We build unmanned aircraft to order for coastguards, forest services and fire-watch agencies. Several of them now ask for a fixed-wing survey drone that can carry a heavy sensor through a long night.

1. About 12 aircraft a year, each sold singly and flown with the customer's own sensor.
2. Payload 25 kg. Take-off mass at most 250 kg; empty mass 120 kg.
3. A patrol of 15 hours with the full payload.
4. The sensor is held by four M6 screws on a 240 x 180 mm pattern, runs on 28 V, and needs a clear view straight down at least 140 mm across.
5. At full mass it takes 3.5 g in flight, and touches down on paved strips at a sink rate of 1.8 m/s.
6. In the hangar: span up to 12 m, height up to 2.4 m.
7. On the road, with its wings off, it stays within the 2.55 m width limit, and no piece is longer than 6.5 m. Two people fit the wings without tools.
8. If the engine stops, the controls and the sensor keep their power for an hour.
9. If control is lost, the ground crew can stop the engine over a separate link and then bring the whole aircraft down slowly.
10. It works from -10 to 35 °C and in light rain, and stands outdoors by day.
11. A spare outer panel leaves the works within two weeks of the order.

The builder is a light-aircraft workshop with machining, welding, sheet metal, joinery, plastics forming, 3D printing and painting. It has regular suppliers for composites, castings, forgings, extrusions, mouldings, springs and electronics.

# The design

**What the numbers ask**

At 250 kg I size the structure for 4 g, which leaves margin over the 3.5 g asked, and the gear for 2.1 m/s. The wings weigh about 20 kg each and relieve their own roots. Each therefore passes (250 - 40)/2 x 4 x 9.81 = 4.1 kN to the pod. For the tail I allow 575 N on the tailplane and 360 N on the fin.

The sensor needs clean air and a clear view down, so the engine goes behind the pod as a pusher. An engine in the nose would put its propeller and exhaust ahead of the window. Twin booms would leave the propeller free between them, but they would hang on wings that must come off for the road. I take one boom and raise the propeller shaft to 1,202 mm. The 900 mm propeller then passes about 210 mm above the boom.

The boom is two 7075 tubes, 140 and 110 mm with 1 mm walls, joined by two plywood rings in a 300 mm lap. The tail load acts 3.08 m behind the last frame that holds the tube: 575 x 3,080 / 15,100 mm³ = 117 MPa.

**Taking the wing off**

The obvious joint is a bolted one at the wing's root, 620 mm out. The load's centre lies about 1.86 m further out, so the moment there is 4.1 x 1.86 = 7.6 kN m. Over the 153 mm between the spar caps' centres, that puts 50 kN on each fitting. Instead, each spar runs on as a tongue, 260 mm past the aircraft's middle, and the two lie side by side. Two pins 400 mm apart join them. The same moment now puts 7.6/0.4 = 19 kN on each pin, or 61 MPa in shear on 20 mm of 42CrMo4.

Each pin has a cone that draws the tongues into line, a thread that clamps them, and a T handle, so no tools are needed. A lanyard locks the two handles to each other, in sight under the hatch.

In the tongues, the caps are 25 x 30 x 3 mm angles of 7075. Taken alone, they see 7,600,000 / (156 x 153) = 318 MPa, against a yield near 500. Lift leaves the wing by two more pins at each root, which enter cross beams through the pod. The rear pin floats in a slot, so the beams' spacing need not match the pins'. The wing's electric plug mates by itself as the wing slides home.

**Skins for twelve aircraft a year**

A carbon sandwich would be the lightest shell. It would also need a supplier's mould for each of some twenty curved shapes, and every spare would wait for that supplier. I form these shapes from ABS over plugs in our own shop and trim most of them on the router. Formed sheet wants draft and even curves, so the pod, fin, tail cone and wing tips are split along the middle. The pod's sides are 2.5 mm thick in front, where they carry the nose leg, and 2 mm behind. ABS also lets the aerials work inside.

The wing has a constant section, so its skin is flat sheet, rolled: 0.3 mm of 6061, in 2 m lengths that suit the laser. So thin a sheet buckles early. Foam of 2 to 5 mm, thickest behind the spar at the root, and a 0.1 mm foil turn the upper skin into a sandwich, and spruce stringers stiffen the inner belly. Frames, decks and nearly all ribs are laser-cut birch plywood, and tabs on the decks set the frames square. Small fittings of awkward shape are sintered nylon, which needs no tool.

**Power and fuel**

I buy a 22 kW four-stroke. Pulleys of 70 and 150 mm bring it down to 3,900 rpm at the propeller, where the tips run at 184 m/s. The polyethylene tank holds about 78 litres, of which I count on 55 kg. Over 15 hours that allows 3.7 kg/h, or about 10 kW at 0.35 kg/kWh. With a lift-to-drag ratio of 12 at 28 m/s and a propeller efficiency of 0.65, level flight takes 2,450/12 x 28/0.65 = 8.8 kW.

**Controls**

Seven identical servos, rated 10 N m, move the surfaces, nose wheel, brakes and throttle. One type means one spare. With a hinge-moment coefficient of 0.25 at 28 m/s, a fully deflected aileron needs 480 Pa x 0.433 m² x 0.22 m x 0.25 = 11 N m, and the elevator 7 N m. The aileron thus asks more than the servo's rating at full throw. Before release the supplier must confirm a higher peak torque, or the horn must become longer than the servo's arm. At higher speed the autopilot must limit the throw. Weights balance the ailerons against flutter. Each surface carries three pins that point one way, so it slides on to its hinges, and E-clips hold it.

**Landing gear**

The main gear is one bent 7075 bar, 80 x 20 mm, tapered to 40 mm at the legs. It is clamped between rubber pads, because holes at the clamp would weaken it where it bends most. The nose leg slides 60 mm against a coil spring of about 32 N/mm. With its preload it stores (0.29 + 2.21)/2 kN x 60 mm = 75 J, and a rubber stop takes the last 10 mm.

**Coming down safely**

A parachute opening at 5 g pulls 12.3 kN. The riser runs forward to a yoke of 6 mm 7075 on the main frame, over the centre of gravity at full load. The propeller may freewheel on its clutch, so the first 2.5 m is steel wire rope, which the blades can't cut as they would fabric. A receiver with its own ground link shuts the fuel valve and earths the ignition before it fires the parachute.

**Wiring, assembly and service**

A 500 W generator and a 40 Ah battery feed a 28 V rail, with a fuse for each branch. Tail cables run inside the boom. Petrol crosses the firewall in its own union, under the electric glands.

We start from the gear frame and add the firewall with its engine, the main frame, the boom, the tank, the floors and the nose. The pod's sides close over all this, and main gear, root stubs, wings and tailplane follow. Hatch, nose cone and servo covers open for service. The tank is built in, and can't be changed in the field.

**Check against the brief**

The model that follows doesn't yet have the tail stand, the varnish or the carbon structure named below. The stand and the varnish hold up its release, the carbon only if the buyer insists on 120 kg.

- Payload: the four M6 nuts on 240 x 180 mm and the 28 V socket are met. The plywood floor under 25 kg at 3.5 g is to be tested.
- Take-off mass: met, at about 138 + 25 + 55 = 218 kg.
- Empty mass 120 kg: missed. I estimate about 138 kg, still to be weighed. This is the price of doing without carbon. Take-off mass has 32 kg in hand, so I ask the buyer whether 138 kg will do. If not, wings and frames must become carbon as well as the ABS shells, which weigh only about 16 kg in all, with glass fibre round the aerials, which carbon would screen. That costs moulds, and spare outer panels kept in stock; whether it saves the 18 kg is to be worked out.
- 15 hours: to be tested; the sum above leaves little over once the generator is loaded.
- View: met, with a 160 mm hole in the floor over a window of the same length.
- 3.5 g: to be tested. The metal has margin, and I estimate 96 MPa in the root's upper skin at 4 g. Aircraft practice asks for 1.5 x 3.5 = 5.25 g without failure, which puts 96 x 5.25/4 = 126 MPa there. On 3 mm of foam that skin would buckle at 105. The limit of a curved sandwich rises with the distance between the middles of its two faces, so the 5 mm used there gives about 105 x 5.4/3.4 = 167 MPa. At the panels' joint the 2 mm foam leaves less: 59 MPa against about 70. The test must also show that the faces don't wrinkle first, which thicker foam doesn't prevent.
- 1.8 m/s landing: to be tested. I estimate 460 MPa in the bow at 2.1 m/s, close to yield.
- Hangar: met, at 10.73 m span and 2.08 m height.
- Road: met. The tailplane is 2.34 m wide, and a wing with its tongue 5.63 m long.
- Wings without tools: met by the pins; two people's handling is to be tested.
- One hour of power: met with a new, full battery in mild weather. 1,024 Wh over 420 W of servos at their peak, 39 W of avionics and 210 W of payload gives 1.5 hours. The hour takes 65% of the charge; if an aged battery doesn't give that at -10 °C, which is to be tested, a larger one must go in.
- Engine stop over a separate link: met. Rate of descent: to be tested.
- Heat, cold and rain: to be tested, with white paint and a sealed hatch. The wood must also be varnished, which isn't in the model yet.
- Spare panels in two weeks: to be tested. Most skins are glued on, so fitting one is workshop work.

One more weakness is balance. Empty, the centre of gravity lies only about 18 mm ahead of the main axle. Without a payload, up to 10 kg of trim weights go in the nose, and a skid protects the tail if the aircraft tips back. In flight, with the payload, the centre moves about 80 mm aft as the tank empties, to 35% of the chord. Whether the tailplane keeps the aircraft stable there, and with trim weights alone, is to be worked out before release. The tail could still come down on someone, so a stand on a castor must be fixed under it whenever the aircraft is parked or pushed about, and come off before the engine is started. Safe parking is missed until that stand exists. Pinned to the skid alone, it would be too weak sideways: a push of 50 N at its foot, 0.79 m below the glue, puts about 39 N m on a bond 12 mm wide and 144 mm long. That is about 11 MPa, more than I would ask of glue on a 1 mm ABS shell. How the stand grips the boom instead is to be worked out.

design.py (build123d, millimetres) builds the pieces and their assembly, and ends with product, the parts list, where each made piece names the folder of its shop programs. Its other words: bodies: what moves as one, the first standing still; joins: how the copies of a body hold; joints: a tree, each at 0 in the pose drawn; stops: copies that meet at the end of a range; loops: pins that close a linkage; couples: gears, screws, belts and cables; rolls: how it runs on the floor; springs: their two ends; cables: drawn only; order: each copy with the way it comes from, and how far; show: about six seconds of the product at work; along: threaded on before the wire is fixed; bends: pressed aside as the other moves; carries: the load of its use; yearly: how many are made in a year; spec: the ratings, loads, sizes and flows of such a product; drives: what moves each axis; tools: tool points with their payload; balances: it walks, flies, swims or balances. Part 1 of 7:

FILE: design.py
"""A 250 kg fixed-wing survey drone. x runs toward the left wing, y aft from the nose, z up."""

import math
from bisect import bisect
from functools import cache

from build123d import *


# At 250 kg it bears 4 g, 575 N on the tailplane and 360 N on the fin, with the wing's spar at two thirds of yield; the gear stays under yield in a landing at 2.1 m/s.
BOND = 0.15  # adhesive between a formed skin and what it lies on
FILM = 0.1  # adhesive between flat faces
EDGE_BOND = 0.03  # where a leaning skin meets the corner of a square edge; filled adhesive takes up the wedge
SEAM = 0.08  # each half shell stops this far short of its parting plane
THIN_PLY, PLY, THICK_PLY = 3, 6, 9
ROUTER_R, FINE_ROUTER_R = 11, 3.5  # inside corners of routed openings
CLEAR = {3: 3.4, 4: 4.5, 6: 6.6, 8: 9, 12: 13}  # clearance holes, by thread
PILOT, BOLT_FIT = 2.3, 8.4  # for the 2.9 tapping screws, and for an M8 in shear

# Pod: y, crown, keel, half width, height of the widest line
POD = [(15, 262, 262, 0, 262), (130, 432, 152, 116, 330), (512, 692, 115, 233, 455), (700, 821, 112, 270, 507), (950, 985, 128, 307, 570),
       (1400, 1191, 183, 329, 677), (1735, 1256, 223, 301, 774), (2020, 1258, 254, 246, 876), (2180, 1252, 350, 202, 942), (2340, 1245, 620, 146, 1012), (2480, 1240, 900, 86, 1077)]
POD_FULLNESS = 2.1
FRONT_WALL, POD_WALL, HATCH_WALL, CONE_WALL, COVER_WALL = 2.5, 2, 1.5, 1.2, 2  # the front sides carry the nose, and are thicker than the rear ones
NOSE_Y = POD[0][0]
CONE_SEAM, CONE_GAP, CONE_SCREW_Y, CONE_SCREW_TURN = 512, 1.5, 494, -12
POD_SEAM = 1735  # the router takes each side in two lengths, which meet on the main frame
SPLICE_LAP, SPLICE_WALL, SPLICE_DROP = 40, 2, 12  # a strap inside that seam, up to just under the sill; 0.55 MPa on its laps at a 5 g opening
GEAR_NOTCH = (284, 318)  # the height, front and rear, to which the skin is cut away for the gear's blocks
SILL_START, SILL_SLOPE = (1735, 1034), 34.6
SILL_CURVE = [(1141, 624), (1032, 568), (936, 555), (816, 586), (728, 650), (663, 724), (622, 775), (600, 803)]
PANEL_GAP = 3
FITTING_Y, FITTING_SCREW, FITTING_PITCH, LATCH_PLATE, LATCH_SLIDE, PAD_BOND = (1145, 1641), 9, 10, 1.5, 8, 0.22
SEAL, HATCH_TONGUE = (9, 3), (20, 40, 6)  # reach and thickness of the sill's lip; the tongue's reach, root and turn
LID_FRONT, LID_REAR, LID_FOOT = 1915, 2100, 1145
CHANNEL_Z = 1246  # above this the crown is a cover, which the parachute's riser tears off
BELLY_VENT = (1430, 1505, 222, 255)  # on the right
BELLY_WINDOW, WINDOW_HALF, WINDOW_LAP = (850, 1010, 146), 105, 14  # under the payload
SCOOP_FRONT, SCOOP_REAR, SCOOP_FOOT, SCOOP_TOP, SCOOP_FULLNESS, SCOOP_DRAFT = 2240, 2340, 1040, 1312, 3.2, 0.09
SCOOP_LIP, SCOOP_LIP_FOOT = 8, 1150
ENGINE_BAY = [(2262, 1400), (2262, 1140), (2340, 1140), (2340, 985), (2560, 816)]
WELL_END, WELL_TOP, WELL_LIP, WELL_WALL = 730, 136, 106, 5
SWITCH_Y, SWITCH_TURN, SWITCH_HOLE = (650, 725), 16, 22  # master and stop switch, on the left side

# Frames, by their front faces, and decks, by their undersides
NOSE_FRAME_Y, FLOOR_FRAME_Y, MID_FRAME_Y, MAIN_FRAME_Y = 514, 780, 1240, 1730.5
GEAR_FRAME_Y, BOOM_FRAME_Y, LID_FRAME_Y, FIREWALL_Y = 1912, 2040, 2092, 2171
HOOP_Y, HOOP_DEPTH = (1100, 1680), 30
FLOOR_Z, DECK_Z, SHELF_Z, CROWN_DECK_Z = 324, 514, 894, 1138
TAB, TAB_X = (30, 5.8), {"deck": 150, "payload": 200, "tank": 150, "shelf": 150, "crown front": 177, "crown rear": 100, "lid front": 160, "lid rear": 120, "battery": 70}  # they set the frames square
SLOT_PLAY = 0.4  # across the thickness of a tab, for its glue
SENSOR_HOLE, HAND_HOLE, PAYLOAD_NUTS, PAYLOAD_SOCKET = (0, 930, 160), (120, 1090, 1225), [(x, y) for x in (-120, 120) for y in (840, 1020)], (200, 820)
TEE_NUT = (7.5, 19, 1.3)  # barrel, flange and its thickness, for an M6
FACING, FACING_FOOT = 0.4, 830
BEAM, BEAM_Z, BEAM_FRAME_Y, BEAM_FRAME_TOP = (30, 50, 1.5), 790, 1596, 900  # depth, height, wall; 250 MPa at 4 g
BEAM_WALLS = (BEAM_FRAME_Y, FIREWALL_Y)  # each cross beam lies ahead of its frame, in line with a root pin
CROSSBAR = (865, 930)  # of the main frame
YOKE_T, YOKE_EYE, YOKE_FOOT, YOKE_LEG, YOKE_BAR, YOKE_PITCH = 6, (1122, 24), (231, 920), 14, 60, 25  # 107 MPa at 12 kN, a 5 g opening
RISER_NOTCH = (15, 1228)
BEAM_BOLT_X, BEAM_HOLES = 130, ((1, CLEAR[8]), (-1, 15))  # the head passes the front wall, and bears on the rear one
TANK_Y, TANK_LENGTH, TANK_FOOT, TANK_HALF, TANK_SHOULDER, TANK_HEIGHT, TANK_R, TANK_WALL = 1480, 420, 150, 268, 230, 418, 40, 3
TANK_PORTS = [(120, 0, 50), (0, 0, 40)]  # filler and pick-up: x, y, hole
STRAP_Y, STRAP = (1325, 1635), (25, 1.5)
CHOCK_H, CHOCK_TAB, CHOCK_PLAY, TANK_ROOM = 60, 24, 5, 8  # the moulded tank varies and swells; foam fills the play
SIDE_CHOCK, END_CHOCK = (145, 202, 50), (190, 232, 90)  # from the tank's middle: toe, heel, and across

# Wing. A section is walked from its trailing edge: a number is a flat, a pair is a radius and an angle.
HALF_SPAN, CHORD = 5365, 980
WING_Y, WING_Z = 1461, 770
ROOT_X, ROOT_GAP, STUB_GAP = 620, 2, 0.6
PANEL = 2000  # the laser takes each skin in two lengths
JOINT_X, TIP_X = ROOT_X + PANEL, ROOT_X + 2 * PANEL
SKIN = 0.3
CROWN = 54  # flat over and under the spar
WING_NOSE = [(780, 8), 1, (430, 14), 1, (200, 20), 1, (85, 22), 1, (32, 26), 1, (22, 44), 1, (55, 24), 1, (230, 12), 1, (850, 6), 1, (1940, 4)]
WING_BACK, WING_BELLY = (1435, 14), (1400, 6)
FILLET_R, FILLET_END, FILLET_LIP = 30, 310, 1.5
TIP_WALL, TIP_RISE, TIP_GAP, TIP_LAND = 1, 140, 0.3, 0.7  # the router leaves a narrow land along the halves' seam
TIP_BEND_X, TIP_ROUND_X, TIP_SWEEP, TIP_RAKE = 4700, 5050, 830, 70
TIP_CAP_X, TIP_CAP_Y = 5235, 400

# Inside the wing
CORES = {"Nose": 3, "Inner back": 5, "Outer back": 2}  # foam and foil make a sandwich of the skins: at 5.25 g, 126 MPa at the root and 59 at the joint; they buckle at about 167 and 70
FOIL, LINER_LENGTH, LINER_ENDS = 0.1, 1964, (820, 700)
SKIN_SPLICE, WEB_SPLICE = (25, 35), 40  # laps inboard and outboard of the panels' joint, and each way on the web: 0.55 MPa at 4 g
STRINGERS, STRINGER_H = (430, 505, 575, 645, 715, 785), 8  # on the belly, which is pulled in flight
TONGUE, TONGUE_ROOM, MAIN_PIN_X, MAIN_PIN_D = 260, 36, 200, 20
TONGUE_BLOCKS, TONGUE_PLAY = (-230.5, 0, 230.5), 0.5  # blocks close the tongues' channels, and guides hold them on both sides: they stay straight to 6 g
BUSH_D, BUSH_FLANGE, BUSH_BOSS, BUSH_END, NUT_BORE, NUT_END = 25, (50, 3), 28, 17, 21, 33  # from the plane between the two tongues
PIN_CONE, PIN_COLLAR, PIN_STEM, HANDLE, HANDLE_EYE = 8.5, (28, 4), (14, 48), (8, 80), 34
WEB, DOUBLER, DOUBLER_END, SPAR_PLAY = 1, 4, 300, 0.25
WEB_HOLES = (60, 70)  # the larger ones in the last metre, where the shear is least
INNER_CAP, OUTER_CAP, CAP_STEP, CAP_LAP = (25, 30, 3), (20, 15, 2), 1720, 220  # width, height, wall; 330 MPa at 4 g, in the tongues
STIFFENER, STIFFENER_LENGTH, STIFFENER_X, STIFFENER_Z = (12, 12, 1.5), 295, (450, 825, 1220), 20
INNER_RIBS, STUB_RIB_X = (1020, 1420, 1820, 2220), 345
RIB_END, SPAR_RECESS, RIB_TONGUE, RIB_TAB, RIB_FLANGE, RIB_STRUT = 940, 27, 54, 27, 12, 10
NOSE_STRUTS, REAR_STRUTS, SHORT_STRUTS = (285, 285, 200, 120, 55), (360, 360, 455, 560, 640, 720, 790), (360, 360, 455, 560, 625, 695, 695)  # from the belly up
TIP_SPAR_X, TIP_BRACE_X, TIP_SPAR_HOLES = (4420, 5200), 4900, ((4705, 115), (4835, 110), (4965, 105), (5100, 95))
ROOT_PINS, ROOT_PIN_D, ROOT_SEAT_D = [(y - BEAM[0] / 2 - WING_Y, BEAM_Z - WING_Z) for y in BEAM_WALLS], 14, 20
ROOT_BAR, ROOT_BAR_EYE, SOCKET_T, SOCKET_FLOAT, SPAR_FLEX = 4, 18, 10, 4, 12
ROOT_RIB_X = ROOT_X + ROOT_BAR + FILM
PLUG_AT, PLUG_D = (420, 78), 22
AILERON_X, AILERON_SPAN, AILERON_HINGE = JOINT_X + PANEL // 2, 1968, 760
REAR_SPAR_Y, COVE_TOP, COVE_BOTTOM = 705, 754, 750
HINGE_RIB, BAY_RIB = 660, 330  # from the middle of the aileron
AILERON_SERVO, SERVO_HATCH = (590, -16), (-18, 96, 525, 640)
WEIGHT_D, WEIGHT_LENGTH, WEIGHT_ARM, WEIGHT_RISE, WEIGHT_HORN, WEIGHT_WINDOW = 28, 76, 105, 8, 4, (890, -16, 54)  # two balance each aileron fully
PITOT_X, PITOT_Y, PITOT_HOSE_Z = 540, 308, -20

# Servos, links and hinges
SERVO_BODY, SERVO_FLANGE, SERVO_WIDTH, SERVO_DEPTH = (-48, 16), (-58, 26), 33, 73
SERVO_HOLES = [(x, y) for x in (-53, 21) for y in (-10, 10)]
HUB_D, HUB_H, HUB_SCREWS = 22, 11, [(x, y) for x in (-5.3, 5.3) for y in (-5.3, 5.3)]
ARM, ARM_T, ARM_HUB, SHOULDER, SHORT_LINK, ROD_END = 55, 5, 23, 10, 93, 30
ROD_D, ROD_HOLE, HINGE_T, HINGE_EYE, HINGE_PLAY, HORN_TAIL = 6, 6.1, 3, 8, 0.5, 60
AILERON_HINGE_H, TAIL_HINGE = 40, (80, 14)
HINGE_FLANGE, HINGE_SLIDE, HINGE_CLIP, COVER_LAP = (18, 1.5), 6.5, (5, 11, 0.7), 12  # a surface slides this far on to its pins; E-clip DIN 6799-5
TRAVEL = {"aileron": [-17, 27], "elevator": [-22, 27], "rudder": [-27, 27], "steering": [-27, 27]}  # from stop to stop, 2 more than the servos go; trailing edge up is positive

# Boom and tail cone, along the boom from the place where it leaves the pod
BOOM_Y, BOOM_Z, BOOM_RISE = 2300, 405, 9.6
BOOM_R, BOOM_TAPER, BOOM_WALL = 82, 0.0075, 1
BOOM_START, BOOM_END = -235, 3116
BOOM_SEAM = 1900  # the tail cone is routed, and so a piece of its own
TAIL_RIDGE = [(1840, 68), (1900, 67.75), (1990, 73), (2110, 94), (2450, 164), (2600, 149), (2760, 127), (2900, 120), (3020, 98), (3120, 72)]
TAIL_DOME = 70
TUBE_D, TAIL_TUBE_D, TUBE_WALL = 140, 110, 1
TUBE_START, TUBE_STEP, TUBE_LAP, TUBE_END = -590, 1350, 300, 2940
FORMERS, TAIL_FORMER = (-130, 600, BOOM_SEAM - PLY // 2), 2690

# Fin and rudder: z, leading edge, trailing edge, half thickness
FIN = [(820, 4362, 5034, 34), (1400, 4508, 4945, 23), (1800, 4609, 4884, 15.5), (1940, 4648, 4862, 13), (2002, 4694, 4853, 10.5), (2053, 4766, 4845, 6.5), (2079, 4825, 4841, 2)]
FIN_WALL, FIN_APEX = 1.2, 2083
RUDDER = [(980, 23.5), (1400, 17.8), (1800, 12.4), (1940, 10.7), (2002, 9.3), (2053, 6), (2079, 2)]  # z, radius of its nose
RUDDER_Y, RUDDER_FOOT, FIN_COVE = 4765, 996, ((4750, 800), (4755, 2100))  # hinge line
FIN_RIBS, FIN_WEB_Y, FIN_SPAR_Y, FIN_SPAR_D, FIN_SPAR_WALL, FIN_SPAR = (1030, 1400, 1850), 4733, 4600, 35, 1, (734, 1410)  # 220 MPa at 360 N
FIN_SOCKET = (70, 4, 40)  # length, wall, and the height of its collar
FIN_CORES = {"root": (870, 982), "lower": (1041, 1041), "upper": (1411, 1411)}  # the foot, front and rear, of the foam under each rib; the skins buckle at twice 360 N
FIN_CORE_NOSE, FIN_CORE_RIM, FIN_SLOT, FIN_SLOT_PITCH = 25, 8, 42, 51
BLISTER = ((4835, 961), (4935, 982), 9, 8)  # its ends in side view, its half width in degrees, and its height
RUDDER_SERVO_Z, RUDDER_ROOT_Z, RUDDER_HUB_D, DRIVE_PIN_X, DRIVE_PIN = 958, 998, 32, 10.5, 20
RUDDER_HATCH, RUDDER_HATCH_SCREWS = (4689, 4809, 880, 952), ((4699, 916), (4799, 916))  # on the left of the tail cone
SKID_V, SKID = 2693, (150, 12, 60)  # along the boom; length, width, height

# Tailplane
TAIL_Y, TAIL_Z, TAIL_PITCH = 5020, 982, 5.8
TAIL_CHORD, TAIL_SPAN, TAIL_CAP, TAIL_CAP_SWEEP, TAIL_CAP_RAKE = 443, 2220, 60, 130, 50
TAIL_CROWN = 24
TAIL_NOSE = [(450, 8), 1, (110, 15), 1, (11, 134), 1, (110, 15), 1, (450, 8)]
TAIL_BACK = (650, 4.3)
ELEVATOR_HINGE, TAIL_COVE, TAIL_WEB_Y = 285, 278, 262
ELEVATOR_CORE, CORE_HOLES = (12.5, 87), (56, 45, 50)  # behind the hinge line: the foam's edges, and its holes' line, size and pitch; the skin buckles at over 18 N m
ELEVATOR_CORES = {"Outer": 348, "Inner": 601, "Middle": 272}  # lengths, between the ribs
TAIL_SPAR_D, TAIL_SPAR_WALL, TAIL_BOLT_X, TAIL_BOLT_Y, TAIL_CABLE_Y = 40, 0.8, 20, 30, 165  # 160 MPa at 575 N
TAIL_SERVO_X, TAIL_HINGE_RIB, TAIL_BAY_RIB, CENTRE_RIB, CENTRE_RIB_T = 133, 750, 420, (66, 156), 12
TAIL_HATCH, TAIL_SOCKET_Y, TAIL_SOCKET_D, BARREL_D, BARREL_DROP = (47, 168, 132, 222), 217, 16, 12, 14
SADDLE = (28, 2820, 2935)  # half width, and its ends along the boom

# Landing gear
MAIN_Y, TRACK, MAIN_TYRE, MAIN_TYRE_W, MAIN_RIM = 1979, 1312, 250, 84, 124
BOW, BOW_Z, BOW_X, BOW_FOOT, BOW_UPRIGHT = (80, 20), 256, 580, 88, 52  # 460 MPa in a landing at 2.1 m/s
BOW_KNEE, BOW_ARCH = (66, 81), (1100, 9)  # radius, angle
BOW_TAPER, BOW_TIP = (100, 500), 40  # between these x it narrows to the tip's width
BLOCK_T, BLOCK_X, BLOCK_ARM, BLOCK_TOP, BLOCK_BOLT_Z, CHEEK, CHEEK_HALF, CHEEK_RIM = 20, 85, 22, 350, (320, 340), 3, 130, 45
BOW_BOLT_Y, BOW_STRAP, BOW_PAD, BOW_PINCH = 47, 15, 3, 0.4  # the bow is clamped between rubber pads, and is not drilled there
BRAKE_D, BRAKE_PLATE, BRAKE_CAM, BRAKE_LEVER, BRAKE_LEAN, BRAKE_ANCHOR, ANCHOR_BOSS = 116, 5, (46, 12), 75, 15, 24, 11
HUB_START, HUB_END, RIM_BOLT_R, RIM_WEB, SHANK_D = -30, 26, 34, 8, 16  # from the middle of the tyre
NOSE_WHEEL_Y, NOSE_TYRE, NOSE_TYRE_W, NOSE_RIM, NOSE_HUB = 606, 180, 50, 84, 40
STEER_Y, FORK, FORK_GAP, FORK_TOP, CROWN_T, GEAR_SHELF_END = 594, (50, 4), 60, 194, 6, 700
STRUT_D, STRUT_TOP, STRUT_PIN, STRUT_PIN_Z, STRUT_TRAVEL = 20, 420, (8, 28), 395, 60
SPRING, SPRING_COILS, BUMP = (7, 48, 165, 174), 11, (27, 20)  # wire, outside, fitted, free: 32 N/mm, 75 J and 840 MPa at full travel; 4.2 kN in a landing at 2.1 m/s
COLLAR_D, SPRING_PILOT = 50, (33, 6)  # the spring's upper seat, and the step that centres it
STRUT_BUSH, GUIDE_RING = (23, 15), (16, 12)  # outside and length at the sleeve's mouth; bore and length on the strut's top, 136 higher
SLEEVE_D, SLEEVE_Z, SLEEVE_COLLAR, SEAT_D, SEAT_FLANGE, SEAT_T, SEAT_R, LOWER_SEAT_Z, UPPER_SEAT_Z = 28, 270, 4.8, 34, 5, 5, 7, 375, 478
BRACKET_BOLTS, BACKING, GUSSET_X, GUSSET_T = [(x, z) for x in (-34, 34) for z in (396, 462)], (3, 13), 20, 3  # the backing's thickness and rim
BEARINGS = {6001: (12, 17.1, 28, 8), 6003: (17, 22.8, 35, 10), 6004: (20, 27, 42, 12)}  # bore, inner ring, outside, width
BEARING_PRESS, PIN_PRESS = 0.02, 0.03

# Engine and propeller
SHAFT_Z, CRANK_X, CYLINDER_Y, CYLINDER_DROP = 1202, 125, 2435, 12
CYLINDER_D, HEAD_X, FILTER_D, FILTER_Z, FILTER_H = 112, -200, 130, 1335, 72
THROTTLE_Z, THROTTLE_X, THROTTLE_LEVER = 1300, 30, 34
PULLEY_D, CRANK_PULLEY_D, BELT_RIBS, BELT_PITCH = 150, 70, 16, 2.34  # poly-V belt, section PJ; the propeller takes up 22 kW at 3,900 rpm
PULLEY_Y = (2543, 2585)
PROP_Y, PROP_R, PROP_PITCH, PROP_CLOCK, PROP_HUB, PROP_CIRCLE, CRUSH_T = 2615, 450, 880, 42, (104, 40), 75, 5  # flange: six M8 on a 75 circle
MOUNT_Z, MOUNT_PLATE, MOUNT_TUBE, MOUNT_LENGTH, MOUNT_RUBBER = 1120, 3, (20, 1), 140, (35, 20)  # 70 MPa in the tubes at 4 g
MOUNT_TUBES = [(x, z) for x in (-64, 64) for z in (-66, 66)]
MOUNT_BOLTS = [(x, z) for x in (-82, 82) for z in (-45, 45)]
CRUSH_SLEEVE, CRUSH_FLANGE = 16, (36, 3)  # the bolts' preload passes through metal, and 4 g press the plywood with 1.5 MPa
RADIATOR_BOLTS, RADIATOR, RADIATOR_Y, RADIATOR_Z = [(-16, 80), (16, 80)], (190, 74, 45), 2292, 1212  # takes 8 kW from the oil at 25 m/s
BAFFLE_T, BAFFLE_SCREWS, STARTER = 1, [(-85, 1240), (85, 1240)], (58, 110)

# Equipment: x, y, size, and the distance between its two screws
TRAY_AT, TRAY, DAMPER = (-95, 655), (190, 210), (15, 15)
TRAY_DAMPERS = [(x, y) for x in (-80, 80) for y in (-92, 92)]
AUTOPILOT = (0, -40, (120, 80, 45), 90)
RECKONERS = [(x, 45, (60, 60, 30), 40) for x in (-35, 35)]
RADIO, TRANSPONDER, AERIAL = (65, 738, (100, 60, 30), 70), (65, 566, (80, 55, 22), 56), (165, 568, (66, 66, 24), 40)
LINK_AERIAL, BEACON_AERIAL = (-228, 750, (36, 36, 110), 20), (0, 1050, (50, 50, 45), 30)  # on the deck and under the payload floor; the ABS skin lets them through
BOARD_AT, BOARD, BOARD_HOLES, BOARD_STAND = (100, 654), (168, 84, 1.6), [(x, y) for x in (-79, 79) for y in (-37, 37)], 10
HEADERS = {"left wing": (-56, 33), "right wing": (-28, 33), "tail": (0, 33), "gear": (28, 33), "throttle": (56, 33),
           "battery": (59, -33), "regulator": (40, -33), "fuel": (21, -33), "payload": (2, -33), "avionics": (-40, -33)}
DECK_HOLE, NOSE_HOLE = (175, 738, 56), (-70, 470, 36)
BATTERY, BATTERY_Y, BATTERY_Z, BATTERY_SCREWS = (240, 150, 190), 295, 242, [(x, y) for x in (-70, 70) for y in (-50, 50)]
CHEEK_X, CHEEK_TABS, TRIM_NUTS = 122, (215, 305), [(-60, 440), (60, 440)]  # the battery's shelf; its two nuts take up to 10 kg of trim weights
FUSE, START_FUSE = [(160, z, (56, 24, 22), 40) for z in (415, 485)]  # on the nose frame
REGULATOR, START_RELAY = (-140, 500, (90, 70, 32), 66), (-150, 420, (60, 40, 36), 44)  # on the nose frame
CHUTE, CHUTE_Y, CHUTE_EAR, CHUTE_SCREWS = (250, 155, 275), 2005, (152, 3), [(x, y) for x in (-140, 140) for y in (-45, 45)]
FUEL_VALVE, FUEL_FILTER, FUEL_PUMP = [(x, 900, (44, 70, 44), 24) for x in (70, 0, -70)]  # on the main frame, under the hatch
STOP_RECEIVER = (-145, 898, (60, 50, 30), 40)  # beside them
CABLE_SERVO, ADJUSTER_PITCH = (150, 1170), 18  # brake on the left, throttle on the right
LOOM, BRAKE_WAY, BRAKE_EXIT = (106, 298, 46), (112, 365, 14), (2000, -60)  # the cables' holes: in the main frame, the gear frame and the skin
DRAIN, VENT = (1895, 254, 10), (1895, -74, 6)  # y, turn and hole of the fuel drain and the tank's vent, under the belly
BRAKE_GROMMET, HOSE_GROMMET = (8, BRAKE_WAY[2] - 2 * FILM, 20), (10, 16, 22)  # bore, neck, flange
FUEL_WAY, UNION = (FUEL_PUMP[0], 872), (12, 17, 16, 18)  # the petrol passes the firewall alone, under every cable; its union's thread, flats, shank and nipples
GLAND_Z, GLAND_THREAD, GLAND_NUT = 990, 12, 3  # each cable has a sealed way of its own
GLANDS = {"Signal": (12, 15, 5), "Power": (16, 19, 9)}  # thread, flats, cable
GLAND_X = {"Signal": {"ignition": -20, "throttle": 15, "sensors": 50}, "Power": {"generator": 85, "starter": 120, "earth": 155}}


def sin(a):
    return math.sin(math.radians(a))


def cos(a):
    return math.cos(math.radians(a))


def tan(a):
    return math.tan(math.radians(a))


def spaced(a, b, n):
    return [a + (b - a) * k / (n - 1) for k in range(n)]


def fair(xs, ys):
    """The curve that a batten takes through the points, as a function of x."""
    h = [b - a for a, b in zip(xs, xs[1:])]
    bend = [0.0] * len(xs)
    for _ in range(40):
        for k in range(1, len(h)):
            kink = (ys[k + 1] - ys[k]) / h[k] - (ys[k] - ys[k - 1]) / h[k - 1]
            bend[k] = (6 * kink - h[k - 1] * bend[k - 1] - h[k] * bend[k + 1]) / (2 * (h[k - 1] + h[k]))

    def at(x):
        k = min(max(bisect(xs, x) - 1, 0), len(h) - 1)
        t = (x - xs[k]) / h[k]
        return ys[k] * (1 - t) + ys[k + 1] * t + h[k] ** 2 / 6 * (bend[k] * ((1 - t) ** 3 - 1 + t) + bend[k + 1] * (t ** 3 - t))
    return at


def lifted(surface, s, t, height):
    """The point that lies height outside surface(s, t)."""
    along, across = ([b - a for a, b in zip(surface(s - i, t - j), surface(s + i, t + j))] for i, j in ((1e-3, 0), (0, 1e-3)))
    normal = [along[k - 2] * across[k - 1] - along[k - 1] * across[k - 2] for k in range(3)]
    return tuple(p + n * height / math.hypot(*normal) for p, n in zip(surface(s, t), normal))


def lofted_face(surface, stations, turns, height=0.0):
    """One smooth face through a section at each station."""
    sections = [Edge.make_spline([lifted(surface, s, t, height) for t in turns], parameters=list(range(len(turns)))) for s in stations]
    return Shell.make_loft([Wire([edge]) for edge in sections]).face()


def moulding(surface, stations, turns, inside, outside):
    """A skin of even wall, between two heights over a surface."""
    faces = [lofted_face(surface, stations, turns, height) for height in (inside, outside)]
    rims = [Face.make_surface_from_curves(a, b) for a, b in zip(*(face.edges() for face in faces))]
    return Solid(Shell(faces + rims))


def walk(start, heading, steps, inset=0.0):
    """The points of each flat (start, end) and each left-hand arc (start, middle, end) of a profile, inset toward the arcs' centres."""
    (u, v), out = start, []
    for step in steps:
        if isinstance(step, tuple):
            radius, angle = step
            centre = u - radius * sin(heading), v + radius * cos(heading)
            out.append([(centre[0] + (radius - inset) * sin(heading + a), centre[1] - (radius - inset) * cos(heading + a)) for a in (0, angle / 2, angle)])
            heading += angle
            u, v = centre[0] + radius * sin(heading), centre[1] - radius * cos(heading)
        else:
            out.append([(u + run * cos(heading) - inset * sin(heading), v + run * sin(heading) + inset * cos(heading)) for run in (0, step)])
            u, v = u + step * cos(heading), v + step * sin(heading)
    return out


def profile_edges(profile, inset=0.0):
    return [Edge.make_three_point_arc(*points) if len(points) == 3 else Edge.make_line(*points) for points in walk(*profile, inset)]


def strip(profile, thickness):
    """The section of a sheet that is bent to a profile."""
    outer, inner = profile_edges(profile), profile_edges(profile, thickness)
    return Face(Wire([*outer, *inner, Edge.make_line(outer[0] @ 0, inner[0] @ 0), Edge.make_line(outer[-1] @ 1, inner[-1] @ 1)]))


def inset_profile(profile, inset):
    start, heading, steps = profile
    return walk(start, heading, steps, inset)[0][0], heading, [(step[0] - inset, step[1]) if isinstance(step, tuple) else step for step in steps]


def filled(profile, inset):
    """The room inside a profile."""
    edges = profile_edges(profile, inset)
    return Face(Wire([*edges, Edge.make_line(edges[-1] @ 1, edges[0] @ 0)]))


def between(u0, u1, v0, v1, radius=0, mode=Mode.ADD):
    """A rectangle by its edges, in a sketch."""
    with Locations(((u0 + u1) / 2, (v0 + v1) / 2)):
        if radius:
            RectangleRounded(u1 - u0, v1 - v0, radius, mode=mode)
        else:
            Rectangle(u1 - u0, v1 - v0, mode=mode)


def holes(places, d):
    """Round holes, in a sketch."""
    with Locations(*places):
        Circle(d / 2, mode=Mode.SUBTRACT)


def bore(place, d, depth):
    """A hole down the -z of a place, in a part."""
    with Locations(place):
        Cylinder(d / 2, depth, align=DOWN, mode=Mode.SUBTRACT)


def lathe(points, mode=Mode.ADD):
    """Revolves (radius, z) about z, in a part."""
    revolve(Face(Wire.make_polygon([(r, 0, z) for r, z in points])), Axis.Z, mode=mode)


def rounded_polygon(points, radius):
    face = Face(Wire.make_polygon(points))
    return face.fillet_2d(radius, face.vertices())


def polygon(points, mode=Mode.ADD):
    """A polygon by its corners, in a sketch."""
    add(upward(Face(Wire.make_polygon(points))), mode=mode)


def upward(face):
    return face if face.normal_at().Z > 0 else -face


def root(function, low, high):
    """Where the function crosses zero."""
    sign = function(low) > 0
    for _ in range(30):
        low, high = ((low + high) / 2, high) if (function((low + high) / 2) > 0) == sign else (low, (low + high) / 2)
    return low


def facing(point, way, x=None):
    """The place whose z points that way."""
    return (Plane(Vector(point), Vector(x), Vector(way)) if x else Plane(Vector(point), z_dir=Vector(way))).location


def along_y(x, y, z=0):
    return facing((x, y, z), Y, X)


UP, DOWN = (Align.CENTER, Align.CENTER, Align.MIN), (Align.CENTER, Align.CENTER, Align.MAX)
X, Y, Z = Vector(1, 0, 0), Vector(0, 1, 0), Vector(0, 0, 1)
SIDES = (1, -1)  # left, right


# ---------------------------------------------------------------- lines of the pod

def along_pod(y):
    """A length that opens the stations out toward the round nose."""
    return math.sqrt(max(y - NOSE_Y, 0) * (y - NOSE_Y + 900))


POD_LINES = [fair([along_pod(row[0]) for row in POD], [row[k] for row in POD]) for k in range(1, 5)]
HALF_TURN = spaced(-90, 90, 33)
FRONT_STATIONS, REAR_STATIONS = spaced(470, 1780, 16), spaced(1690, 2500, 22)


def pod_row(y):
    return [line(along_pod(y)) for line in POD_LINES]


def oval(half, above, below, turn, fullness):
    reach = (abs(cos(turn)) ** fullness + abs(sin(turn)) ** fullness) ** (-1 / fullness)
    return half * reach * cos(turn), (above if sin(turn) > 0 else below) * reach * sin(turn)


def pod_surface(y, turn):
    """The pod's outside; the turn is -90 at the keel, 0 on the left side and 90 at the crown."""
    crown, keel, half, mid = pod_row(y)
    x, z = oval(half, crown - mid, mid - keel, turn, POD_FULLNESS)
    return x, y, mid + z


def pod_x(y, z):
    return pod_surface(y, pod_turn(y, z))[0]


def pod_turn(y, z):
    return root(lambda turn: pod_surface(y, turn)[2] - z, -90, 90) if z > pod_row(y)[1] else -90


def on_pod(y, turn, along=Y, height=0.0):
    """A place on the pod's skin, its z pointing out and its x as near as it can along the given way."""
    normal = Vector(lifted(pod_surface, y, turn, 1)) - Vector(pod_surface(y, turn))
    return facing(lifted(pod_surface, y, turn, height), normal, along - normal * along.dot(normal))


def section_points(surface, y, turns, depth):
    """Points (x, z) of the section at y, depth under the surface."""
    points = []
    for turn in turns:
        station = y
        for _ in range(4):
            point = lifted(surface, station, turn, -depth)
            station += y - point[1]
        points.append((point[0], point[2]))
    return points


def frame_outline(surface, depths, centre):
    """The largest outline that a square-cut frame can have under a skin, given its depth under the surface at each station."""
    sections = [section_points(surface, at, spaced(-100, 100, 51), depth) for at, depth in depths]
    angles = [[math.degrees(math.atan2(z - centre, x)) for x, z in points] for points in sections]
    reaches = [fair(turns, [math.hypot(x, z - centre) for x, z in points]) for turns, points in zip(angles, sections)]
    left = [(reach * cos(a), centre + reach * sin(a)) for a in angles[0][3:-3] for reach in [min(line(a) for line in reaches)]]
    return Face(Wire([Edge.make_spline(left + [(-x, z) for x, z in left[::-1]], periodic=True)]))


def pod_wall(y):
    return CONE_WALL if y < CONE_SEAM else FRONT_WALL if y <= POD_SEAM else POD_WALL


def pod_outline(y, thickness, inset=0.0, wall=None):
    stations = [y, y + thickness, *(seam for seam in (CONE_SEAM, POD_SEAM) if y < seam < y + thickness)]
    return frame_outline(pod_surface, [(at, (wall or pod_wall(at)) + BOND + inset) for at in stations], pod_row(y)[3])


def deck_outline(y0, y1, z, gap=BOND):
    """A level deck's outline between two frames, under the pod's skin."""
    def reach(y, level):
        depth = pod_wall(y0) + gap
        return section_points(pod_surface, y, [root(lambda turn: section_points(pod_surface, y, [turn], depth)[0][1] - level, -90, 90)], depth)[0][0]
    left = [(min(reach(y, z), reach(y, z + PLY)), y) for y in spaced(y0, y1, 9)]
    right = [(-x, y) for x, y in left]
    return Face(Wire([Edge.make_spline(left), Edge.make_line(left[-1], right[-1]), Edge.make_spline(right), Edge.make_line(right[0], left[0])]))


def ring(points):
    return Wire([Edge.make_spline(points, periodic=True, parameters=list(range(len(points) + 1)))])


@cache
def pod_body(gap):
    """The pod beside the wing, gap larger all round."""
    return Solid.make_loft([ring([lifted(pod_surface, y, turn, gap) for turn in spaced(135, 495, 65)[:-1]]) for y in spaced(1380, 2500, 30)])


@cache
def pod_skin(front, wall):
    return moulding(pod_surface, FRONT_STATIONS if front else REAR_STATIONS, HALF_TURN, -wall, 0)


def cone_sections(depth):
    """Sections of the nose cone, depth under its outside."""
    sections = []
    for run in spaced(0.5, math.sqrt(CONE_SEAM + 40 - NOSE_Y), 20):
        y, points = NOSE_Y + run ** 2, []
        for turn in spaced(90, 450, 49)[:-1]:
            point = Vector(pod_surface(y, turn))
            normal = Vector(lifted(pod_surface, y, turn, 1)) - point
            points.append(point + Y * depth - Vector(normal.X, 0, normal.Z) * (depth / (1 - normal.Y)))
        sections.append(points)
    return sections


def sill_edges(drop):
    """The hatch's lower edge in side view, from the rear forward, drop below the middle of its gap."""
    way = Vector(-cos(SILL_SLOPE), -sin(SILL_SLOPE))
    curve = Edge.make_spline(SILL_CURVE, [way, Vector(SILL_CURVE[-1]) - Vector(SILL_CURVE[-2])])
    points = [curve @ t + (curve % t).cross(-Z) * drop for t in spaced(0, 1, 30)]
    return [Edge.make_line(points[0] - way * 800, points[0]), Edge.make_spline(points, [way, curve % 1])]


def over_sill(drop):
    straight, curve = sill_edges(drop)
    corners = [curve @ 1, ((curve @ 1).X, 1400), ((straight @ 0).X, 1400), straight @ 0]
    return Face(Wire([straight, curve, *Wire.make_polygon(corners, close=False).edges()]))


def scoop_surface(y, turn):
    """The inside of the scoop; the turn runs from 0 at its left foot to 180 at its right."""
    height = SCOOP_TOP - COVER_WALL - SCOOP_FOOT
    x, z = oval(pod_x(y, SCOOP_FOOT) + FILM, height, height, turn, SCOOP_FULLNESS)
    return x * (1 - SCOOP_DRAFT * z / height), y, SCOOP_FOOT + z


def fitting_place(y, side):
    """On the sill: x along it, y toward the hatch."""
    z = SILL_START[1] - (SILL_START[0] - y) * tan(SILL_SLOPE)
    turn = pod_turn(y, z)
    return on_pod(y, turn if side > 0 else 180 - turn, Vector(0, cos(SILL_SLOPE), sin(SILL_SLOPE)) * side)


# ---------------------------------------------------------------- lines of the wing, with the leading edge at the origin

NOSE_WALK = walk((0, 0), 180, WING_NOSE)
SPAR_Y = CROWN / 2 - NOSE_WALK[8][-1][0]
WING_TOP = 0.5 - NOSE_WALK[8][-1][1]
WRAP_BOTTOM = WING_TOP + NOSE_WALK[-1][-1][1]
WING_BOTTOM = WRAP_BOTTOM - SKIN - FILM  # the belly skin laps over the wrap
CROWN_END = SPAR_Y + CROWN / 2
LAP = CROWN - NOSE_WALK[-1][-1][0]
SPAR_H = round(WING_TOP - WRAP_BOTTOM - 2 * (SKIN + FILM), 1)
SPAR_Z = (WING_TOP + WRAP_BOTTOM) / 2
WING = Pos(0, WING_Y, WING_Z)
CAP_TIP = SPAR_PLAY + WEB + FILM + INNER_CAP[0]  # from the plane between the two tongues
CAP_GUIDE, NUT_WAY = CAP_TIP + TONGUE_PLAY, BUSH_BOSS / 2 + 2


def back_z(y):
    """Height of the upper skin on its rear flat."""
    radius, angle = WING_BACK
    return WING_TOP - radius * (1 - cos(angle)) - (y - CROWN_END - radius * sin(angle)) * tan(angle)


def belly_z(y):
    radius, angle = WING_BELLY
    return WING_BOTTOM + radius * (1 - cos(angle)) + (y - CROWN_END - radius * sin(angle)) * tan(angle)


def wrap_profile(end):
    """The skin from y = end on top, round the nose, to under the spar."""
    radius, angle = WING_BACK
    return (end, back_z(end)), 180 - angle, [(end - CROWN_END - radius * sin(angle)) / cos(angle), WING_BACK, CROWN, *WING_NOSE, LAP]


def belly_profile(end):
    radius, angle = WING_BELLY
    return (CROWN_END - LAP, WING_BOTTOM), 0, [LAP, WING_BELLY, (end - CROWN_END - radius * sin(angle)) / cos(angle)]


def wing_edges(end, inset):
    wrap, belly = profile_edges(wrap_profile(end), inset)[:-1], profile_edges(belly_profile(end), inset)[1:]
    return [*wrap, Edge.make_line(wrap[-1] @ 1, belly[0] @ 0), *belly]


def wing_room(end, inset=SKIN + FILM):
    edges = wing_edges(end, inset)
    return Face(Wire([*edges, Edge.make_line(edges[-1] @ 1, edges[0] @ 0)]))


@cache
def wing_line(level):
    """The height of the upper (1) or lower (-1) skin, as a function of y."""
    return fair(*zip(*sorted((p.X, p.Y) for edge in wing_edges(CHORD - 30, 0) if edge.length > 20 for p in edge.positions((0.2, 0.5, 0.8)) if p.Y * level > 2)))


def liner_profile(name, inset=0.0, more=0):
    """The stretch of a skin that is lined, and more at both of its ends."""
    ends = [more] if more else []
    if name == "Nose":
        return inset_profile(((SPAR_Y - CROWN / 2 + more, WING_TOP), 180, [*ends, *WING_NOSE[:5], *ends]), inset)
    start, heading, steps = wrap_profile(LINER_ENDS[name == "Outer back"] + more)
    return inset_profile((start, heading, [*steps[:2], *ends]), inset)


def splice_profile(name):
    """The stretch of the skins that a strap joins: round the nose, or from the spar to the rear spar."""
    (start, heading, steps), (radius, angle), clear = wrap_profile(REAR_SPAR_Y - 1), WING_BELLY, 0.1
    belly = (CROWN_END + radius * sin(clear), WING_BOTTOM + radius * (1 - cos(clear))), clear, [(radius, angle - clear), belly_profile(REAR_SPAR_Y - 1)[2][-1]]
    return inset_profile({"Nose": ((SPAR_Y - CROWN / 2, WING_TOP), 180, WING_NOSE), "Back": (start, heading, steps[:2]), "Belly": belly}[name], SKIN + FILM)


def on_belly(y):
    """A place on the inside of the belly skin, in a rib's sketch."""
    radius, angle = WING_BELLY
    lean = min(math.degrees(math.asin((y - CROWN_END) / radius)), angle)
    return Location((y, WING_BOTTOM + radius * (1 - cos(lean)) if lean < angle else belly_z(y)), lean) * Pos(0, SKIN + FILM)


LINERS, SKIN_SPLICES = tuple(CORES), ("Nose splice", "Back splice", "Belly splice")
CORE_DEPTH, FOIL_DEPTH = SKIN + FILM, {name: SKIN + core + 2 * FILM for name, core in CORES.items()}


def flap_nose(hinge, top, bottom, back, belly):
    """Height and radius of the circle that touches a section's two rear flats."""
    z = (top * cos(back) + bottom * cos(belly)) / (cos(back) + cos(belly))
    return z, (top - z) * cos(back)


def flap_profile(hinge, z, radius, back, belly, end):
    upper, lower = ((end - hinge - radius * sin(angle)) / cos(angle) for angle in (back, belly))
    return (end, z + radius * cos(back) - upper * sin(back)), 180 - back, [upper, (radius, 180 + back + belly), lower]


AILERON_Z, AILERON_R = flap_nose(AILERON_HINGE, back_z(AILERON_HINGE), belly_z(AILERON_HINGE), WING_BACK[1], WING_BELLY[1])


def aileron_profile(end=CHORD):
    return flap_profile(AILERON_HINGE, AILERON_Z, AILERON_R, WING_BACK[1], WING_BELLY[1], end)


@cache
def wing_heights(side):
    """The room inside a tip's upper (1) or lower (-1) half where it meets the wing: its height over the turn from nose (0) to tail (180)."""
    points = sorted((p.X, abs(p.Y) - SEAM) for edge in wing_edges(CHORD - 30, TIP_WALL) if edge.length > 2 for p in edge.positions(spaced(0.125, 0.875, 4)) if p.Y * side > 2)
    turns = [math.degrees(math.acos(1 - 2 * (y - TIP_WALL) / (CHORD - TIP_WALL))) for y, _ in points] + [166, 174, 180]
    heights = [z for _, z in points] + [2 if side > 0 else 0.9, 0.35, 0.2]
    return fair([-t for t in turns[::-1]] + [0] + turns, [-z for z in heights[::-1]] + [0] + heights)


def tip_rise(x):
    """How far the tip has curved up, x from its root."""
    return TIP_RISE * (max(x + TIP_X - TIP_BEND_X, 0) / (HALF_SPAN - TIP_BEND_X)) ** 2.8


def tip_surface(side):
    """The inside of a tip's upper (1) or lower (-1) half, or of both (0). The sweep runs from 0 at the wing to 90 at the very end."""
    def surface(sweep, turn):
        end = HALF_SPAN - TIP_LAND
        x = TIP_X + (end - TIP_X) * (1 - (1 - sweep / 90) ** 2.5)
        corner = 1 - (1 - (max(x - TIP_ROUND_X, 0) / (end - TIP_ROUND_X)) ** 3) ** (1 / 3)
        thinning = (1 - (max(x - TIP_BEND_X, 0) / (end - TIP_BEND_X)) ** 2.8) ** 0.5
        front, rear = TIP_WALL + TIP_SWEEP * corner, CHORD - TIP_RAKE * corner
        height = side * (SEAM + wing_heights(side)(turn) * thinning) if side else wing_heights(1 if turn > 0 else -1)(turn) * thinning
        return x - TIP_X, front + (rear - front) * (1 - cos(turn)) / 2, tip_rise(x - TIP_X) + height
    return surface


TIP_SWEEPS, TIP_TURNS = spaced(-1, 89, 31), spaced(0, 174, 37)


def tip_plan():
    """A tip seen from above: the line along which its halves are trimmed."""
    surface, edges = tip_surface(1), []
    for turn, margin in ((TIP_TURNS[0], TIP_LAND), (TIP_TURNS[-1], TIP_WALL)):
        rim = Edge.make_spline([surface(sweep, turn)[:2] for sweep in spaced(-3, 88, 60)])
        edges.append(Edge.make_spline([rim @ t + (rim % t).cross(Z) * margin for t in [1 - (1 - u) ** 2 for u in spaced(0, 1, 70)]]))
    front, rear = edges
    return Face(Wire([front, Edge.make_line(front @ 1, rear @ 1), rear, Edge.make_line(rear @ 0, front @ 0)]))


def tip_cap_plan(gap):
    return rounded_polygon([(TIP_CAP_X - TIP_X + gap, -100), (900, -100), (900, TIP_CAP_Y - gap), (TIP_CAP_X - TIP_X + gap, TIP_CAP_Y - gap)], 40 - gap)


# ---------------------------------------------------------------- lines of the boom and the tail

BOOM = Pos(0, BOOM_Y, BOOM_Z) * Rot(BOOM_RISE, 0, 0)
TAIL = Pos(0, TAIL_Y, TAIL_Z) * Rot(TAIL_PITCH, 0, 0)
RIDGE_LINE = fair(*zip(*TAIL_RIDGE))
FIN_LINES = [fair([math.sqrt(FIN_APEX - row[0]) for row in FIN[::-1]], [row[k] for row in FIN[::-1]]) for k in range(1, 4)]
RUDDER_LINE = fair([math.sqrt(FIN_APEX - z) for z, _ in RUDDER[::-1]], [r for _, r in RUDDER[::-1]])


def boom_r(v):
    return BOOM_R - BOOM_TAPER * max(v, 0)


def boom_z(y):
    return BOOM_Z + (y - BOOM_Y) * tan(BOOM_RISE)


def on_boom(y, z):
    """Along and over the boom's axis."""
    y, z = y - BOOM_Y, z - BOOM_Z
    return y * cos(BOOM_RISE) + z * sin(BOOM_RISE), z * cos(BOOM_RISE) - y * sin(BOOM_RISE)


def tail_surface(v, turn):
    dome = math.sqrt(1 - (max(v - BOOM_END + TAIL_DOME, 0) / TAIL_DOME) ** 2)
    half, ridge = boom_r(v) * dome, RIDGE_LINE(v) * dome
    return half * cos(turn), v, half * sin(turn) + (ridge - half) * max(sin(turn), 0) ** 2


def tail_skin_surface(run, turn):
    """The tail cone, with its stations drawn together toward its round end."""
    return tail_surface(BOOM_END - run ** 2, -turn)


def on_tail_cone(y, z, height=0.0):
    """A place on the tail cone's left side, its z pointing out."""
    v, u = on_boom(y, z)
    turn = root(lambda turn: tail_surface(v, turn)[2] - u, -90, 90)
    return BOOM * facing(lifted(tail_surface, v, turn, height), Vector(lifted(tail_surface, v, turn, 1)) - Vector(tail_surface(v, turn)))


TAIL_RUNS = spaced(0.08, math.sqrt(BOOM_END - BOOM_SEAM + 25), 46)


def boom_opening():
    """In side view, where the pod's stern lets the boom through."""
    def clear(y, turn):
        x, z = section_points(pod_surface, y, [turn], POD_WALL)[0]
        v, u = on_boom(y, z)
        return math.hypot(x, u) - boom_r(v) - 1.2
    first, last = root(lambda y: clear(y, -90), 2050, 2200), root(lambda y: clear(y, -90), 2200, 2330)
    points = [(y, section_points(pod_surface, y, [root(lambda turn: clear(y, turn), -90, -30)], POD_WALL)[0][1]) for y in spaced(first + 1, last - 0.5, 14)]
    curve = Edge.make_spline(points)
    corners = [curve @ 1, curve @ 1 + (curve % 1) * 40, (2400, 400), (2400, 200), curve @ 0 - (curve % 0) * 40 - Y * 50, curve @ 0 - (curve % 0) * 40, curve @ 0]
    return Face(Wire([curve, *Wire.make_polygon(corners, close=False).edges()]))


def fin_row(z):
    return [line(math.sqrt(FIN_APEX - z)) for line in FIN_LINES]


def fin_surface(run, turn):
    """The inside of the fin's left half; the run is the root of the distance from its top."""
    z = FIN_APEX - run ** 2
    front, rear, half = fin_row(z)
    share = sin(turn / 2)
    shape = 2.969 * share - 1.26 * share ** 2 - 3.516 * share ** 4 + 2.843 * share ** 6 - 1.036 * share ** 8
    return SEAM + (half - FIN_WALL - SEAM) * shape, front + FIN_WALL + (rear - front - FIN_WALL) * share ** 2, z


def rudder_surface(run, turn):
    """The inside of the rudder's left half: a round nose and a straight flank."""
    z = FIN_APEX - run ** 2
    radius = RUDDER_LINE(run) - FIN_WALL - SEAM
    nose, rear, _ = fin_row(z)
    front = (RUDDER_Y - radius + nose + math.hypot(RUDDER_Y - radius - nose, 6)) / 2
    back = (rear - front) * sin(turn / 2) ** 2
    lean = math.asin(radius / (rear - front - radius))
    x = math.copysign(math.sqrt(back * (2 * radius - back)), turn) if back < radius * (1 + math.sin(lean)) else (rear - front - back) * math.tan(lean)
    return SEAM + x, front + back, z


FIN_RUNS, RUDDER_RUNS = spaced(5, 35.8, 24), [2.2 + 0.5 * k + 0.02 * k * k for k in range(30)]
FIN_TURNS, RUDDER_TURNS = spaced(0, 130, 27), spaced(0, 172, 44)


def level_outline(surface, z, end, last):
    """A level rib inside the fin or the rudder, up to y = end."""
    run = math.sqrt(FIN_APEX - z)
    turns = spaced(6, root(lambda turn: surface(run, turn)[1] - end, 20, last), 24)
    left = [lifted(surface, run, turn, -BOND)[:2] for turn in turns]
    right = [(-x, y) for x, y in left]
    return Face(Wire([Edge.make_spline(left), Edge.make_line(left[-1], right[-1]), Edge.make_spline(right), Edge.make_line(right[0], left[0])]))


def fin_saddle():
    """In side view, the line along which the fin stands on the tail cone."""
    def clear(z, turn):
        x, y, _ = fin_surface(math.sqrt(FIN_APEX - z), turn)
        v, u = on_boom(y, z)
        return u - tail_surface(v, math.degrees(math.acos(x / boom_r(v))))[2] - PAD_BOND
    levels = [(root(lambda z: clear(z, turn), 800, 1000), turn) for turn in (0, 14, 24, 34, 44, 54, 64, 74, 84, 94, 104, 114)]
    curve = Edge.make_spline([fin_surface(math.sqrt(FIN_APEX - z), turn)[1:] for z, turn in levels])
    return [Edge.make_line(curve @ 0 - (curve % 0) * 20, curve @ 0), curve]


TAIL_WALK = walk((0, 0), 180, TAIL_NOSE)
TAIL_TOP = -TAIL_WALK[-1][-1][1] / 2
TAIL_SPAR_Y = TAIL_CROWN / 2 - TAIL_WALK[4][1][0]


def tail_z(y):
    radius, angle = TAIL_BACK
    return TAIL_TOP - radius * (1 - cos(angle)) - (y - TAIL_SPAR_Y - TAIL_CROWN / 2 - radius * sin(angle)) * tan(angle)


def stabiliser_profile(end=TAIL_COVE):
    radius, angle = TAIL_BACK
    flank = (end - TAIL_SPAR_Y - TAIL_CROWN / 2 - radius * sin(angle)) / cos(angle)
    return (end, tail_z(end)), 180 - angle, [flank, TAIL_BACK, TAIL_CROWN, *TAIL_NOSE, TAIL_CROWN, TAIL_BACK, flank]


ELEVATOR_R = tail_z(ELEVATOR_HINGE) * cos(TAIL_BACK[1])


def elevator_profile(end=TAIL_CHORD):
    return flap_profile(ELEVATOR_HINGE, 0, ELEVATOR_R, TAIL_BACK[1], TAIL_BACK[1], end)


# ---------------------------------------------------------------- skins of the pod

def beam_opening(y):
    depth, height, _ = BEAM
    between(y - depth - 6, y + 6, BEAM_Z - height / 2 - 6, BEAM_Z + height / 2 + 6, ROUTER_R, Mode.SUBTRACT)

def spar_opening(front):
    between(front, WING_Y + SPAR_Y + 40, WING_Z + WING_BOTTOM, WING_Z + WING_TOP + 0.2, ROUTER_R, Mode.SUBTRACT)


def front_side_outline(side):
    """Side view of the pod between the nose cone and the main frame."""
    with BuildSketch() as outline:
        between(CONE_SEAM + CONE_GAP / 2, POD_SEAM - SEAM, 0, 1300)
        add(over_sill(PANEL_GAP / 2), mode=Mode.SUBTRACT)
        between(400, WELL_END, -100, WELL_TOP, ROUTER_R, Mode.SUBTRACT)
        between(*BELLY_WINDOW[:2], -100, BELLY_WINDOW[2], ROUTER_R, Mode.SUBTRACT)
        if side < 0:
            between(*BELLY_VENT, ROUTER_R, Mode.SUBTRACT)
        beam_opening(BEAM_FRAME_Y)
    return outline.sketch


def rear_side_outline():
    """Side view of the pod behind the main frame."""
    with BuildSketch() as outline:
        between(POD_SEAM + SEAM, 2520, 100, 1300)
        add(rounded_polygon([*ENGINE_BAY, (2560, 1400)], ROUTER_R), mode=Mode.SUBTRACT)
        between(LID_FRONT, LID_REAR, LID_FOOT, 1400, ROUTER_R, Mode.SUBTRACT)
        between(1600, LID_REAR - 50, CHANNEL_Z, 1400, mode=Mode.SUBTRACT)
        spar_opening(1600)
        beam_opening(FIREWALL_Y)
        add(rounded_polygon([(GEAR_FRAME_Y + PLY, 0), (BOOM_FRAME_Y, 0), (BOOM_FRAME_Y, GEAR_NOTCH[1]), (GEAR_FRAME_Y + PLY, GEAR_NOTCH[0])], ROUTER_R), mode=Mode.SUBTRACT)
        holes([(WING_Y + PLUG_AT[0], WING_Z + PLUG_AT[1])], 40)
        add(boom_opening(), mode=Mode.SUBTRACT)
    return outline.sketch


def hatch_outline():
    with BuildSketch() as outline:
        add(upward(over_sill(-PANEL_GAP / 2)))
        between(0, POD_SEAM - PANEL_GAP / 2, 0, 1300, mode=Mode.INTERSECT)
    return outline.sketch


def pod_panel(front, outline, side, drilled, wall):
    """What lies inside an outline in side view, with holes square to the skin."""
    with BuildPart() as panel:
        add(pod_skin(front, wall))
        extrude(Plane.YZ.offset(SEAM) * outline, 400, dir=X, mode=Mode.INTERSECT)
        if side < 0:
            mirror(about=Plane.YZ, mode=Mode.REPLACE)
        for place, d in drilled:
            bore(place * Pos(0, 0, 3), d, 9)
    return panel.part


FITTING_SCREWS = [(way * FITTING_PITCH / 2, 0) for way in SIDES]


def fitting_holes(side, above):
    return [(fitting_place(y, side) * Pos(x, above * FITTING_SCREW), PILOT) for y in FITTING_Y for x, _ in FITTING_SCREWS]


def front_side_holes(side):
    return fitting_holes(side, -1) + [(on_pod(y, SWITCH_TURN), SWITCH_HOLE + 0.5) for y in SWITCH_Y if side > 0]


def make_left_front_side():
    return pod_panel(True, front_side_outline(1), 1, front_side_holes(1), FRONT_WALL)


def make_right_front_side():
    return pod_panel(True, front_side_outline(-1), -1, front_side_holes(-1), FRONT_WALL)


def rear_side_holes(side):
    y, turn, d = VENT if side > 0 else DRAIN
    return [(on_pod(BRAKE_EXIT[0], 90 - side * (90 - BRAKE_EXIT[1])), 12), (on_pod(y, turn), d + 2 * FILM)]


def make_left_rear_side():
    return pod_panel(False, rear_side_outline(), 1, rear_side_holes(1), POD_WALL)


def make_right_rear_side():
    return pod_panel(False, rear_side_outline(), -1, rear_side_holes(-1), POD_WALL)


SPLICE_STATIONS, SPLICE_DEPTH = spaced(POD_SEAM - 1.5 * SPLICE_LAP, POD_SEAM + 1.5 * SPLICE_LAP, 11), FRONT_WALL + BOND + SPLICE_WALL


def splice_surface(y, turn):
    """The splice's outside, which eases out behind the seam to meet the thinner rear skin."""
    ease = sin(90 * min(max((y - POD_SEAM) / (0.6 * SPLICE_LAP), 0), 1)) ** 2
    return lifted(pod_surface, y, turn, (FRONT_WALL - POD_WALL) * ease - FRONT_WALL - BOND)


@cache
def splice_skin():
    return moulding(splice_surface, SPLICE_STATIONS, HALF_TURN, -SPLICE_WALL, 0)


def splice_outline():
    with BuildSketch() as outline:
        between(POD_SEAM - SPLICE_LAP, POD_SEAM + SPLICE_LAP, 0, 1300)
        add(over_sill(SPLICE_DROP), mode=Mode.SUBTRACT)
        spar_opening(MAIN_FRAME_Y + THICK_PLY + 5)
    return outline.sketch


def pod_splice(side):
    """Bonded inside a front and a rear side, it carries the pod's bending across their seam"""
    with BuildPart() as splice:
        add(splice_skin())
        extrude(Plane.YZ.offset(SEAM) * splice_outline(), 400, dir=X, mode=Mode.INTERSECT)
        if side < 0:
            mirror(about=Plane.YZ, mode=Mode.REPLACE)
    return splice.part


def make_left_pod_splice():
    return pod_splice(1)


def make_right_pod_splice():
    return pod_splice(-1)


def make_left_hatch_half():
    return pod_panel(True, hatch_outline(), 1, fitting_holes(1, 1), HATCH_WALL)


def make_right_hatch_half():
    return pod_panel(True, hatch_outline(), -1, fitting_holes(-1, 1), HATCH_WALL)


CONE_SCREWS = (*SIDES, 0)  # left, right, crown


def cone_screw_place(side, height=0.0):
    return on_pod(CONE_SCREW_Y, 90 - side * (90 - CONE_SCREW_TURN), height=height)
